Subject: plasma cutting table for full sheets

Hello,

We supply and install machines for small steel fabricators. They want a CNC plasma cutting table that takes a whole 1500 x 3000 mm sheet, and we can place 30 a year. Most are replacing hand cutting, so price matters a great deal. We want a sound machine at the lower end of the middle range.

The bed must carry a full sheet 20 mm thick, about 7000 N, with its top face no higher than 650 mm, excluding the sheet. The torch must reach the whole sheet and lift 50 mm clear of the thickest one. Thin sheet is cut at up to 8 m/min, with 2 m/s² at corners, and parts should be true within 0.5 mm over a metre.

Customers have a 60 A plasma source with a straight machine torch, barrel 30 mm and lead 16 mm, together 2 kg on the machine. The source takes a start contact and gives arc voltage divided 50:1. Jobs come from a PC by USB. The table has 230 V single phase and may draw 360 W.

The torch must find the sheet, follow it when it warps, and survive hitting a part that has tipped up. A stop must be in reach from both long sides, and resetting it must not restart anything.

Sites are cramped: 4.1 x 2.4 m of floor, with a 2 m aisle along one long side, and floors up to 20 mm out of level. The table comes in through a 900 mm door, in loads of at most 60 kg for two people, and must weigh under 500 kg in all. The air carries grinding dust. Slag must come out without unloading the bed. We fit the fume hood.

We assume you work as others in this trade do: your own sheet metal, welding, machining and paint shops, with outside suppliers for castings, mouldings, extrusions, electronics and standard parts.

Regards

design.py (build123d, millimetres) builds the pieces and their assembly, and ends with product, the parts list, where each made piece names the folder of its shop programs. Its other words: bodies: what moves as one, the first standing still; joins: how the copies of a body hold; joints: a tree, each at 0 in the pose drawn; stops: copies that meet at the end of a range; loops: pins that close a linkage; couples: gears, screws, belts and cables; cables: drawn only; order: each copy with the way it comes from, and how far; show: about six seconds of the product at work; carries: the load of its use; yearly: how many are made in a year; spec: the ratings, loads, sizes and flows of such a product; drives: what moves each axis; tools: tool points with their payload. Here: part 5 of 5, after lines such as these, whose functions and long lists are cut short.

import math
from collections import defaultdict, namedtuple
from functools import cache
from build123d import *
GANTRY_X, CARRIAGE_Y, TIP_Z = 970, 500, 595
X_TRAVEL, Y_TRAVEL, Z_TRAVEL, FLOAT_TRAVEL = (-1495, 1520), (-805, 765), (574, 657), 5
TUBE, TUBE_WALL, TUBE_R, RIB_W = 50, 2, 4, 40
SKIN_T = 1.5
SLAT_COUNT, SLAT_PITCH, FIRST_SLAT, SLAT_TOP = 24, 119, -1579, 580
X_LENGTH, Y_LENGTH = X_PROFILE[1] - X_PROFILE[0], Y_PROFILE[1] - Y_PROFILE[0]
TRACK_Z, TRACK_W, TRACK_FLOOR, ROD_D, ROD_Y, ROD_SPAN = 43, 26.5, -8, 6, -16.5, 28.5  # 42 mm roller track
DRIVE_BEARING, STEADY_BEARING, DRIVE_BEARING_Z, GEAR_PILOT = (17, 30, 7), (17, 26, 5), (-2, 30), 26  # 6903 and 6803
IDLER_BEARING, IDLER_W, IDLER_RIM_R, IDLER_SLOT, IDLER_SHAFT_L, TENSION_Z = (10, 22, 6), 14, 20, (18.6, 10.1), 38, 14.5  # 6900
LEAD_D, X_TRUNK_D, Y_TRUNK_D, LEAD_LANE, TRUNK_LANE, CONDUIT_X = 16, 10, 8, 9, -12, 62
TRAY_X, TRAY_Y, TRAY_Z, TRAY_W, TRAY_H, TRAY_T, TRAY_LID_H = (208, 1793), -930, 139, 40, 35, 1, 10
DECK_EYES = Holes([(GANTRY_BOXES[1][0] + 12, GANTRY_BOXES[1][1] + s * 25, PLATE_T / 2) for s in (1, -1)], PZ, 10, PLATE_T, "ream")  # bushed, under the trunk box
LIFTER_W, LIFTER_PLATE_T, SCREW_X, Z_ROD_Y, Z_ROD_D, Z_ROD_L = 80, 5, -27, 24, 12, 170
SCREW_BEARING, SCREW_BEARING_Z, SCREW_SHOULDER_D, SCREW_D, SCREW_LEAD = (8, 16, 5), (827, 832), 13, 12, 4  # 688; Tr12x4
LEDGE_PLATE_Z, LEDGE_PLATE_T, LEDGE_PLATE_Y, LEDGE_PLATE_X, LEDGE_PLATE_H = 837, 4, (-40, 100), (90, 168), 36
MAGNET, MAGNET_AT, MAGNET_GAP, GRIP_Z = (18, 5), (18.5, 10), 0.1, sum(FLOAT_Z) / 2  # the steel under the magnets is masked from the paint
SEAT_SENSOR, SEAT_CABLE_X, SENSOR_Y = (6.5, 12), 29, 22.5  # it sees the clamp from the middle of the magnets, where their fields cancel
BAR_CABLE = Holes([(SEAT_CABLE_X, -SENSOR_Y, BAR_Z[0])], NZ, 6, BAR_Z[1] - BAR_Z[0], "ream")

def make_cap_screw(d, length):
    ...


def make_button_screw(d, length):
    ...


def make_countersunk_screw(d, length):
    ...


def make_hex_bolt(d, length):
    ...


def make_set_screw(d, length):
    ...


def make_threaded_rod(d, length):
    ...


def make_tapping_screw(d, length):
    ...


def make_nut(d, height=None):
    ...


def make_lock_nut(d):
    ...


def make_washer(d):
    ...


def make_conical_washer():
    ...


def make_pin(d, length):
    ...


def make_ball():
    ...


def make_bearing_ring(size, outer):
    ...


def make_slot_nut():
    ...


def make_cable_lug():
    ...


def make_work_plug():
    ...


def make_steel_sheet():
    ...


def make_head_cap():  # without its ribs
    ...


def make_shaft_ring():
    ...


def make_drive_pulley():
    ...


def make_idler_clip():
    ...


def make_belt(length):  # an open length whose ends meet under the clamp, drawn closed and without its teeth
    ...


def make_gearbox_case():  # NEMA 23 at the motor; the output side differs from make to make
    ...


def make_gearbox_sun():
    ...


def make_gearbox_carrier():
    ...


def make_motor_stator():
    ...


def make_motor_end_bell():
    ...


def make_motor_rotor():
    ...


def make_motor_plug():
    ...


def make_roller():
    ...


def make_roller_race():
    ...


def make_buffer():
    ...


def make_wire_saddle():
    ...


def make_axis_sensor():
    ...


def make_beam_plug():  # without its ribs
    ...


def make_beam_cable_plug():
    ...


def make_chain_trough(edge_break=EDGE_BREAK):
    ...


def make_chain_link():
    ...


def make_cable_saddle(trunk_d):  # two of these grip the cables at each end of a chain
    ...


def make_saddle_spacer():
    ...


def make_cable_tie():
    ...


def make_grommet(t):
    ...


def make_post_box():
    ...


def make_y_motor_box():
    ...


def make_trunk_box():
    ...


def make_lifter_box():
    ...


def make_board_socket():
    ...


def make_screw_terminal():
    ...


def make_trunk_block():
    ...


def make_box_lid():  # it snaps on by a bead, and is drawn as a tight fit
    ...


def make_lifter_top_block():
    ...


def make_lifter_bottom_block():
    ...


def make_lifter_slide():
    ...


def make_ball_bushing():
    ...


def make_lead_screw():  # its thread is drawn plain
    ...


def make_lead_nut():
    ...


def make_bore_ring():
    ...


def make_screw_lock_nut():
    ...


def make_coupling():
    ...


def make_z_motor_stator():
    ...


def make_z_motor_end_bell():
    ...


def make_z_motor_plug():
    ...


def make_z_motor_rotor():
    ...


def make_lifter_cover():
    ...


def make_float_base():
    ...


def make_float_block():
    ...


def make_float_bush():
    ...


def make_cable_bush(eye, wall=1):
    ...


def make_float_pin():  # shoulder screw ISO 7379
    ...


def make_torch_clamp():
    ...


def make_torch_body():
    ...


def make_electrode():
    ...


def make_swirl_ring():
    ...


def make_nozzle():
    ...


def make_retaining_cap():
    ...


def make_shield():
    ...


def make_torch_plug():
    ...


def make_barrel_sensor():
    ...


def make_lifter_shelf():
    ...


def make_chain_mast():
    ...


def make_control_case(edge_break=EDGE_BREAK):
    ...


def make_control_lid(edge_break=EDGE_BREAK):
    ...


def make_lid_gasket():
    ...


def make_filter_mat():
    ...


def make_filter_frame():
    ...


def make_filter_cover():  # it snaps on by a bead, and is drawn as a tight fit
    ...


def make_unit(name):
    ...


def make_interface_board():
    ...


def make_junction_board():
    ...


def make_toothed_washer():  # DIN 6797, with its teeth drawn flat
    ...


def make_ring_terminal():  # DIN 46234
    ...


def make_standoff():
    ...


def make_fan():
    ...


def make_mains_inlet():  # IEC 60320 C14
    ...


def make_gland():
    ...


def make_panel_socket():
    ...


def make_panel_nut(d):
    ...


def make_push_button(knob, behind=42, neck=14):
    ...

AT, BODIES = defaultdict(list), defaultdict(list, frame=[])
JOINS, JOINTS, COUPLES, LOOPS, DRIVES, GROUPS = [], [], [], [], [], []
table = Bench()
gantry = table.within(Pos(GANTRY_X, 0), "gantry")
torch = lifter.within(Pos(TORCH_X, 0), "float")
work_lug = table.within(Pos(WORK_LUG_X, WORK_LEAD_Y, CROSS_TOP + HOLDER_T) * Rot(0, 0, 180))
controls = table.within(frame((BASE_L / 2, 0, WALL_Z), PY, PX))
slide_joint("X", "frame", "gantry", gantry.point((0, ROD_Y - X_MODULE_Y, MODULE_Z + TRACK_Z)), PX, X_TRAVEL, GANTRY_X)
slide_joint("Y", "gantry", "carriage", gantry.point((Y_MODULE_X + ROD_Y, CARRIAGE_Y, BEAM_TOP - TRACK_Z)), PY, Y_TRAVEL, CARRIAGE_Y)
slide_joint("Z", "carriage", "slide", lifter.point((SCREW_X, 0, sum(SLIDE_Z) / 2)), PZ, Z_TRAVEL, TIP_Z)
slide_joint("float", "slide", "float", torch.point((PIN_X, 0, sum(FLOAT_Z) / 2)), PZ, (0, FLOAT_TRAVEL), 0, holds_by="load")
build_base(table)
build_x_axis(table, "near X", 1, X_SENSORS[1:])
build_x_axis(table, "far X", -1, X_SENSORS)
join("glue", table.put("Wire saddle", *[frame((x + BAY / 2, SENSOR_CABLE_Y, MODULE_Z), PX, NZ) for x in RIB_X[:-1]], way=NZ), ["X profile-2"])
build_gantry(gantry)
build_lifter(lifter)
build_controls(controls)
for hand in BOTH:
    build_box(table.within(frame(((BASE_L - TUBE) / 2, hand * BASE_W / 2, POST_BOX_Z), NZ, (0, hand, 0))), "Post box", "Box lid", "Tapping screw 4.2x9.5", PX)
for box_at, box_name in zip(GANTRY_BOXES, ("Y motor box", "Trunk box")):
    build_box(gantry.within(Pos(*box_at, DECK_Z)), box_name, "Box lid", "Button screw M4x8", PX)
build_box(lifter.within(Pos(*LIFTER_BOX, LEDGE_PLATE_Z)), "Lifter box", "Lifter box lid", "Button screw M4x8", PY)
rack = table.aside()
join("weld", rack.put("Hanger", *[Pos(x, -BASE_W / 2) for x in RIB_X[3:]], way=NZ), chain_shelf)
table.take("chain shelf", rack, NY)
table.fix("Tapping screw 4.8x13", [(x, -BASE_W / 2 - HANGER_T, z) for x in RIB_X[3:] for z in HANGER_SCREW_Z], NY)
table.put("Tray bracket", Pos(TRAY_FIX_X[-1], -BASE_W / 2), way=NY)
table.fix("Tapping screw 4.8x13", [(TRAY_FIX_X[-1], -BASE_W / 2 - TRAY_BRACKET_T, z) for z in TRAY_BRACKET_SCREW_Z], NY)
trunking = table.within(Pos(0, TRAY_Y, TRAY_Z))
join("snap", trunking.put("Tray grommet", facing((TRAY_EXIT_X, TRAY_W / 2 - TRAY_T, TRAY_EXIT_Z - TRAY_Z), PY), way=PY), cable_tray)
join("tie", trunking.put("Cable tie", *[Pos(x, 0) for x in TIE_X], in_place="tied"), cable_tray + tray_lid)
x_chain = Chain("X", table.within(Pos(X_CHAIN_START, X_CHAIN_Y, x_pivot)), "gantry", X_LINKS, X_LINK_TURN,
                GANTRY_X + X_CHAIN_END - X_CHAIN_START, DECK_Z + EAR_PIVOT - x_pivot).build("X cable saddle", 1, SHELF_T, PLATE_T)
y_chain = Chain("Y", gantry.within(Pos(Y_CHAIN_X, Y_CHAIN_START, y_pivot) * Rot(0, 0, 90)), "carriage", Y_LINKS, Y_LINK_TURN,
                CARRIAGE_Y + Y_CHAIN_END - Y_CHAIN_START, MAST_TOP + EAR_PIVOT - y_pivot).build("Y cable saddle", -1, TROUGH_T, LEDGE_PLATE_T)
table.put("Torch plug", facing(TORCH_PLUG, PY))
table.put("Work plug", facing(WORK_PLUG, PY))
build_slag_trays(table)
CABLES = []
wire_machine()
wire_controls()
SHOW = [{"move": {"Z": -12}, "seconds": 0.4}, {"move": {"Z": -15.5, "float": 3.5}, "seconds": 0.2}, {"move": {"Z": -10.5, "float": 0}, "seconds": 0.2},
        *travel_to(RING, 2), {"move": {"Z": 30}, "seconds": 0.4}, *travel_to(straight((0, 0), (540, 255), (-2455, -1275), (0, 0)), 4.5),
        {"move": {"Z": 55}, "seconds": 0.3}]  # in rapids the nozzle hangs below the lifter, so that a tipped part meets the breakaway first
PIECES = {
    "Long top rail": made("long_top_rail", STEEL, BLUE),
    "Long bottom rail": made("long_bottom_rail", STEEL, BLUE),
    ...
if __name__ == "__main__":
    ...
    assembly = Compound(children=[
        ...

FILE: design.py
        *[at * make_float_block() for at in AT["Float block"]],  # Float block
        *[at * make_lifter_shelf() for at in AT["Lifter shelf"]],  # Lifter shelf
        *[at * make_chain_mast() for at in AT["Chain mast"]],  # Chain mast
        *[at * make_chain_trough() for at in AT["Chain trough"]],  # Chain trough
        *[at * make_lifter_cover() for at in AT["Lifter cover"]],  # Lifter cover
        *[at * make_lifter_top_block() for at in AT["Lifter top block"]],  # Lifter top block
        *[at * make_lifter_slide() for at in AT["Lifter slide"]],  # Lifter slide
        *[at * make_lifter_bottom_block() for at in AT["Lifter bottom block"]],  # Lifter bottom block
        *[at * make_float_base() for at in AT["Float base"]],  # Float base
        *[at * make_torch_clamp() for at in AT["Torch clamp"]],  # Torch clamp
        *[at * make_cable_saddle(X_TRUNK_D) for at in AT["X cable saddle"]],  # X cable saddle
        *[at * make_cable_saddle(Y_TRUNK_D) for at in AT["Y cable saddle"]],  # Y cable saddle
        *[at * make_saddle_spacer() for at in AT["Saddle spacer"]],  # Saddle spacer
        *[at * make_control_case() for at in AT["Control case"]],  # Control case
        *[at * make_control_lid() for at in AT["Control lid"]],  # Control lid
        *[at * make_interface_board() for at in AT["Interface board"]],  # Interface board
        *[at * make_junction_board() for at in AT["Junction board"]],  # Junction board
        *[at * make_steel_sheet() for at in AT["Steel sheet"]],  # Steel sheet
        *[at * make_pin(ROD_D, X_LENGTH) for at in AT["X guide rod"]],  # X guide rod
        *[at * make_pin(ROD_D, Y_LENGTH) for at in AT["Y guide rod"]],  # Y guide rod
        *[at * make_pin(Z_ROD_D, Z_ROD_L) for at in AT["Z guide rod"]],  # Z guide rod
        *[at * make_belt(X_LENGTH) for at in AT["X belt"]],  # X belt
        *[at * make_belt(Y_LENGTH) for at in AT["Y belt"]],  # Y belt
        *[at * make_drive_pulley() for at in AT["Drive pulley"]],  # Drive pulley
        *[at * make_roller() for at in AT["Roller"]],  # Roller
        *[at * make_roller_race() for at in AT["Roller race"]],  # Roller race
        *[at * make_gearbox_case() for at in AT["Gearbox case"]],  # Gearbox case
        *[at * make_gearbox_sun() for at in AT["Gearbox sun"]],  # Gearbox sun
        *[at * make_gearbox_carrier() for at in AT["Gearbox carrier"]],  # Gearbox carrier
        *[at * make_motor_stator() for at in AT["Motor stator"]],  # Motor stator
        *[at * make_motor_end_bell() for at in AT["Motor end bell"]],  # Motor end bell
        *[at * make_motor_rotor() for at in AT["Motor rotor"]],  # Motor rotor
        *[at * make_motor_plug() for at in AT["Motor plug"]],  # Motor plug
        *[at * make_z_motor_stator() for at in AT["Z motor stator"]],  # Z motor stator
        *[at * make_z_motor_end_bell() for at in AT["Z motor end bell"]],  # Z motor end bell
        *[at * make_z_motor_rotor() for at in AT["Z motor rotor"]],  # Z motor rotor
        *[at * make_z_motor_plug() for at in AT["Z motor plug"]],  # Z motor plug
        *[at * make_lead_screw() for at in AT["Lead screw"]],  # Lead screw
        *[at * make_lead_nut() for at in AT["Lead nut"]],  # Lead nut
        *[at * make_screw_lock_nut() for at in AT["Screw lock nut"]],  # Screw lock nut
        *[at * make_coupling() for at in AT["Coupling"]],  # Coupling
        *[at * make_ball_bushing() for at in AT["Ball bushing"]],  # Ball bushing
        *[at * make_float_bush() for at in AT["Float bush"]],  # Float bush
        *[at * make_cable_bush(BAR_CABLE) for at in AT["Cable bush"]],  # Cable bush
        *[at * make_cable_bush(DECK_EYES) for at in AT["Deck bush"]],  # Deck bush
        *[at * make_float_pin() for at in AT["Float pin"]],  # Float pin
        *[at * make_torch_body() for at in AT["Torch body"]],  # Torch body
        *[at * make_electrode() for at in AT["Electrode"]],  # Electrode
        *[at * make_swirl_ring() for at in AT["Swirl ring"]],  # Swirl ring
        *[at * make_nozzle() for at in AT["Nozzle"]],  # Nozzle
        *[at * make_retaining_cap() for at in AT["Retaining cap"]],  # Retaining cap
        *[at * make_shield() for at in AT["Shield"]],  # Shield
        *[at * make_torch_plug() for at in AT["Torch plug"]],  # Torch plug
        *[at * make_axis_sensor() for at in AT["Axis sensor"]],  # Axis sensor
        *[at * make_barrel_sensor() for at in AT["Barrel sensor"]],  # Barrel sensor
        *[at * make_pin(*SEAT_SENSOR) for at in AT["Seat sensor"]],  # Seat sensor
        *[at * make_wire_saddle() for at in AT["Wire saddle"]],  # Wire saddle
        *[at * make_buffer() for at in AT["Buffer"]],  # Buffer
        *[at * make_head_cap() for at in AT["Head cap"]],  # Head cap
        *[at * make_beam_plug() for at in AT["Beam plug"]],  # Beam plug
        *[at * make_beam_cable_plug() for at in AT["Beam cable plug"]],  # Beam cable plug
        *[at * make_bore_ring() for at in AT["Bore ring"]],  # Bore ring
        *[at * make_shaft_ring() for at in AT["Shaft ring"]],  # Shaft ring
        *[at * make_slot_nut() for at in AT["Slot nut"]],  # Slot nut
        *[at * make_chain_link() for at in AT["Chain link"]],  # Chain link
        *[at * make_cable_tie() for at in AT["Cable tie"]],  # Cable tie
        *[at * make_grommet(SKIN_T) for at in AT["Wall grommet"]],  # Wall grommet
        *[at * make_grommet(TRAY_T) for at in AT["Tray grommet"]],  # Tray grommet
        *[at * make_grommet(TUBE_WALL) for at in AT["Beam grommet"]],  # Beam grommet
        *[at * make_grommet(LEDGE_PLATE_T) for at in AT["Shelf grommet"]],  # Shelf grommet
        *[at * make_post_box() for at in AT["Post box"]],  # Post box
        *[at * make_y_motor_box() for at in AT["Y motor box"]],  # Y motor box
        *[at * make_trunk_box() for at in AT["Trunk box"]],  # Trunk box
        *[at * make_lifter_box() for at in AT["Lifter box"]],  # Lifter box
        *[at * make_box_lid() for at in AT["Box lid"]],  # Box lid
        *[at * make_box_lid() for at in AT["Lifter box lid"]],  # Lifter box lid
        *[at * make_unit("Stepper driver") for at in AT["Stepper driver"]],  # Stepper driver
        *[at * make_unit("Motor supply") for at in AT["Motor supply"]],  # Motor supply
        *[at * make_unit("Control supply") for at in AT["Control supply"]],  # Control supply
        *[at * make_unit("Contactor") for at in AT["Contactor"]],  # Contactor
        *[at * make_unit("Height controller") for at in AT["Height controller"]],  # Height controller
        *[at * make_unit("Terminal strip") for at in AT["Terminal strip"]],  # Terminal strip
        *[at * make_fan() for at in AT["Fan"]],  # Fan
        *[at * make_filter_frame() for at in AT["Filter frame"]],  # Filter frame
        *[at * make_filter_mat() for at in AT["Filter mat"]],  # Filter mat
        *[at * make_filter_cover() for at in AT["Filter cover"]],  # Filter cover
        *[at * make_lid_gasket() for at in AT["Lid gasket"]],  # Lid gasket
        *[at * make_mains_inlet() for at in AT["Mains inlet"]],  # Mains inlet
        *[at * make_panel_socket() for at in AT["Panel socket"]],  # Panel socket
        *[at * make_panel_nut(16) for at in AT["Panel nut M16"]],  # Panel nut M16
        *[at * make_panel_nut(22) for at in AT["Panel nut M22"]],  # Panel nut M22
        *[at * make_push_button(40) for at in AT["Stop button"]],  # Stop button
        *[at * make_push_button(40, 20, 22) for at in AT["Gantry stop button"]],  # Gantry stop button
        *[at * make_push_button(22) for at in AT["Reset button"]],  # Reset button
        *[at * make_gland() for at in AT["Cable gland"]],  # Cable gland
        *[at * make_bearing_ring(DRIVE_BEARING, False) for at in AT["Drive bearing inner ring"]],  # Drive bearing inner ring
        *[at * make_bearing_ring(DRIVE_BEARING, True) for at in AT["Drive bearing outer ring"]],  # Drive bearing outer ring
        *[at * make_bearing_ring(STEADY_BEARING, False) for at in AT["Steady bearing inner ring"]],  # Steady bearing inner ring
        *[at * make_bearing_ring(STEADY_BEARING, True) for at in AT["Steady bearing outer ring"]],  # Steady bearing outer ring
        *[at * make_bearing_ring(IDLER_BEARING, False) for at in AT["Idler bearing inner ring"]],  # Idler bearing inner ring
        *[at * make_bearing_ring(IDLER_BEARING, True) for at in AT["Idler bearing outer ring"]],  # Idler bearing outer ring
        *[at * make_bearing_ring(SCREW_BEARING, False) for at in AT["Screw bearing inner ring"]],  # Screw bearing inner ring
        *[at * make_bearing_ring(SCREW_BEARING, True) for at in AT["Screw bearing outer ring"]],  # Screw bearing outer ring
        *[at * make_idler_clip() for at in AT["Idler clip"]],  # Idler clip
        *[at * make_pin(*MAGNET) for at in AT["Magnet"]],  # Magnet
        *[at * make_ball() for at in AT["Seat ball"]],  # Seat ball
        *[at * make_standoff() for at in AT["Standoff"]],  # Standoff
        *[at * make_pin(5, 16) for at in AT["Earth stud"]],  # Earth stud
        *[at * make_threaded_rod(12, 120) for at in AT["Jack screw"]],  # Jack screw
        *[at * make_board_socket() for at in AT["Board socket"]],  # Board socket
        *[at * make_screw_terminal() for at in AT["Screw terminal"]],  # Screw terminal
        *[at * make_trunk_block() for at in AT["Trunk block"]],  # Trunk block
        *[at * make_pin(5, 16) for at in AT["Frame earth stud"]],  # Frame earth stud
        *[at * make_toothed_washer() for at in AT["Toothed washer"]],  # Toothed washer
        *[at * make_ring_terminal() for at in AT["Ring terminal"]],  # Ring terminal
        *[at * make_ring_terminal() for at in AT["Tether eye"]],  # Tether eye
        *[at * make_cable_lug() for at in AT["Cable lug"]],  # Cable lug
        *[at * make_work_plug() for at in AT["Work plug"]],  # Work plug
        *[at * make_nut(12, 6) for at in AT["Thin nut M12"]],  # Thin nut M12
        *[at * make_nut(8, 4) for at in AT["Thin nut M8"]],  # Thin nut M8
        *[at * make_nut(6, 3) for at in AT["Thin nut M6"]],  # Thin nut M6
        *[at * make_nut(8, 4) for at in AT["Sensor nut"]],  # Sensor nut
        *[at * make_lock_nut(5) for at in AT["Lock nut M5"]],  # Lock nut M5
        *[at * make_lock_nut(8) for at in AT["Lock nut M8"]],  # Lock nut M8
        *[at * make_cap_screw(3, 12) for at in AT["Cap screw M3x12"]],  # Cap screw M3x12
        *[at * make_cap_screw(3, 25) for at in AT["Cap screw M3x25"]],  # Cap screw M3x25
        *[at * make_cap_screw(4, 8) for at in AT["Cap screw M4x8"]],  # Cap screw M4x8
        *[at * make_cap_screw(4, 12) for at in AT["Cap screw M4x12"]],  # Cap screw M4x12
        *[at * make_cap_screw(4, 20) for at in AT["Cap screw M4x20"]],  # Cap screw M4x20
        *[at * make_cap_screw(4, 30) for at in AT["Cap screw M4x30"]],  # Cap screw M4x30
        *[at * make_cap_screw(4, 50) for at in AT["Cap screw M4x50"]],  # Cap screw M4x50
        *[at * make_cap_screw(5, 16) for at in AT["Cap screw M5x16"]],  # Cap screw M5x16
        *[at * make_cap_screw(5, 20) for at in AT["Cap screw M5x20"]],  # Cap screw M5x20
        *[at * make_cap_screw(5, 35) for at in AT["Cap screw M5x35"]],  # Cap screw M5x35
        *[at * make_cap_screw(5, 45) for at in AT["Cap screw M5x45"]],  # Cap screw M5x45
        *[at * make_button_screw(3, 6) for at in AT["Button screw M3x6"]],  # Button screw M3x6
        *[at * make_button_screw(3, 10) for at in AT["Button screw M3x10"]],  # Button screw M3x10
        *[at * make_button_screw(4, 8) for at in AT["Button screw M4x8"]],  # Button screw M4x8
        *[at * make_button_screw(5, 8) for at in AT["Button screw M5x8"]],  # Button screw M5x8
        *[at * make_button_screw(5, 12) for at in AT["Button screw M5x12"]],  # Button screw M5x12
        *[at * make_button_screw(5, 16) for at in AT["Button screw M5x16"]],  # Button screw M5x16
        *[at * make_button_screw(6, 12) for at in AT["Button screw M6x12"]],  # Button screw M6x12
        *[at * make_button_screw(6, 16) for at in AT["Button screw M6x16"]],  # Button screw M6x16
        *[at * make_countersunk_screw(6, 16) for at in AT["Countersunk screw M6x16"]],  # Countersunk screw M6x16
        *[at * make_hex_bolt(6, 12) for at in AT["Hex bolt M6x12"]],  # Hex bolt M6x12
        *[at * make_hex_bolt(6, 65) for at in AT["Hex bolt M6x65"]],  # Hex bolt M6x65
        *[at * make_hex_bolt(8, 100) for at in AT["Hex bolt M8x100"]],  # Hex bolt M8x100
        *[at * make_hex_bolt(10, 120) for at in AT["Hex bolt M10x120"]],  # Hex bolt M10x120
        *[at * make_set_screw(5, 8) for at in AT["Set screw M5x8"]],  # Set screw M5x8
        *[at * make_tapping_screw(2.9, 6.5) for at in AT["Tapping screw 2.9x6.5"]],  # Tapping screw 2.9x6.5
        *[at * make_tapping_screw(3.5, 6.5) for at in AT["Tapping screw 3.5x6.5"]],  # Tapping screw 3.5x6.5
        *[at * make_tapping_screw(3.5, 9.5) for at in AT["Tapping screw 3.5x9.5"]],  # Tapping screw 3.5x9.5
        *[at * make_tapping_screw(4.2, 9.5) for at in AT["Tapping screw 4.2x9.5"]],  # Tapping screw 4.2x9.5
        *[at * make_tapping_screw(4.8, 13) for at in AT["Tapping screw 4.8x13"]],  # Tapping screw 4.8x13
        *[at * make_tapping_screw(4.8, 19) for at in AT["Tapping screw 4.8x19"]],  # Tapping screw 4.8x19
        *[at * make_pin(4, 12) for at in AT["Dowel 4x12"]],  # Dowel 4x12
        *[at * make_pin(5, 20) for at in AT["Dowel 5x20"]],  # Dowel 5x20
        *[at * make_nut(10) for at in AT["Nut M10"]],  # Nut M10
        *[at * make_washer(8) for at in AT["Contact washer M8"]],  # Contact washer M8
        *[at * make_washer(10) for at in AT["Contact washer M10"]],  # Contact washer M10
        *[at * make_conical_washer() for at in AT["Conical washer M8"]],  # Conical washer M8
    ])

product = {
    "name": "CNC plasma cutting table 1500 x 3000",
    "yearly": 30,
    "pieces": PIECES,
    "bodies": dict(BODIES),
    "joins": JOINS,
    "joints": JOINTS,
    "stops": [{"joint": "float", "at": 0, "between": ["Float block-1", "Float pin-1"]},
              {"joint": "float", "at": FLOAT_TRAVEL, "between": ["Float block-1", "Float base-1"]}],
    "loops": LOOPS,
    "couples": COUPLES,
    "drives": DRIVES,
    "tools": [{"on": "Shield-1", "at": torch.point((0, 0, TIP_Z)), "payload_kg": 2}],
    # Rails
    #   230 V, 4 A: inlet with filter, switch and fuse; to the 24 V supply, and through the contactor to the 48 V supply.
    #     Earth goes to a stud of its own in the case; from a second stud to both supplies, the lid's stud, the table's frame and,
    #     by a core of 1.5 mm2 in each trunk, to studs on the near top plate and the lifter shelf. Contact washers bond the walls and the beam.
    #   48 V, 7.3 A: motor supply; to the four DM556 drivers (5.6 A peak each), which draw 4.5 A together at most.
    #   24 V, 1.5 A: control supply; to the interface board, fan, height controller, eight sensors and the stop circuit, 0.5 A together.
    #   5 V, 0.4 A: isolating converter on the interface board, for its processor and the step and direction outputs; they have a ground of their own.
    #   Arc, 60 A: from a plasma source of its own, out through the torch lead and back through sheet, slats, holder and work lead.
    # Motors (cores of 0.75 mm2 under a screen of their own, which is earthed at the terminal strip; terminals for 8 A)
    #   near X and far X, 3 A: drivers 1 and 4, terminal strip, white cable, post box, motor lead.
    #   Y, 3 A: driver 2, trunk in the X chain, trunk box, Y motor box, motor lead.
    #   Z, 1.7 A: driver 3, trunk, trunk box, Z trunk in the Y chain, lifter box, motor lead. No motor has a brake or an encoder.
    # Sensors, each to an optocoupler on the interface board by its motor's cable
    #   near X home: input 1; far X home and limit: input 2; Y home and limit: input 3; Z home: input 4; float: input 5; torch seat: SEAT.
    #   The height controller's up, down and arc signals take inputs 6 to 8; relay K1 starts the torch.
    # Three stop buttons in series drop the contactor, which cuts the 48 V supply and opens K2 in series with K1; the reset button pulls it in again.
    #   A stop, or a torch off its seat, clears a latch on the interface board, which blocks all steps and the torch, and tells the processor.
    #   Neither the reset button nor putting the torch back sets that latch: only a new start command does.
    "cables": CABLES,
    "order": GROUPS + table.steps,
    "show": SHOW,
    "carries": [{"on": [f"Slat-{k}" for k in range(1, SLAT_COUNT)], "newtons": 7000}],  # a full sheet, 20 thick
    # The mass is an estimate: 435 kg for the table and 10 for the control box, without the sheet on it. The figure below is 50 kg short of that.
    "spec": {"grams": 395000, "volts": 230, "watts": 360},
}
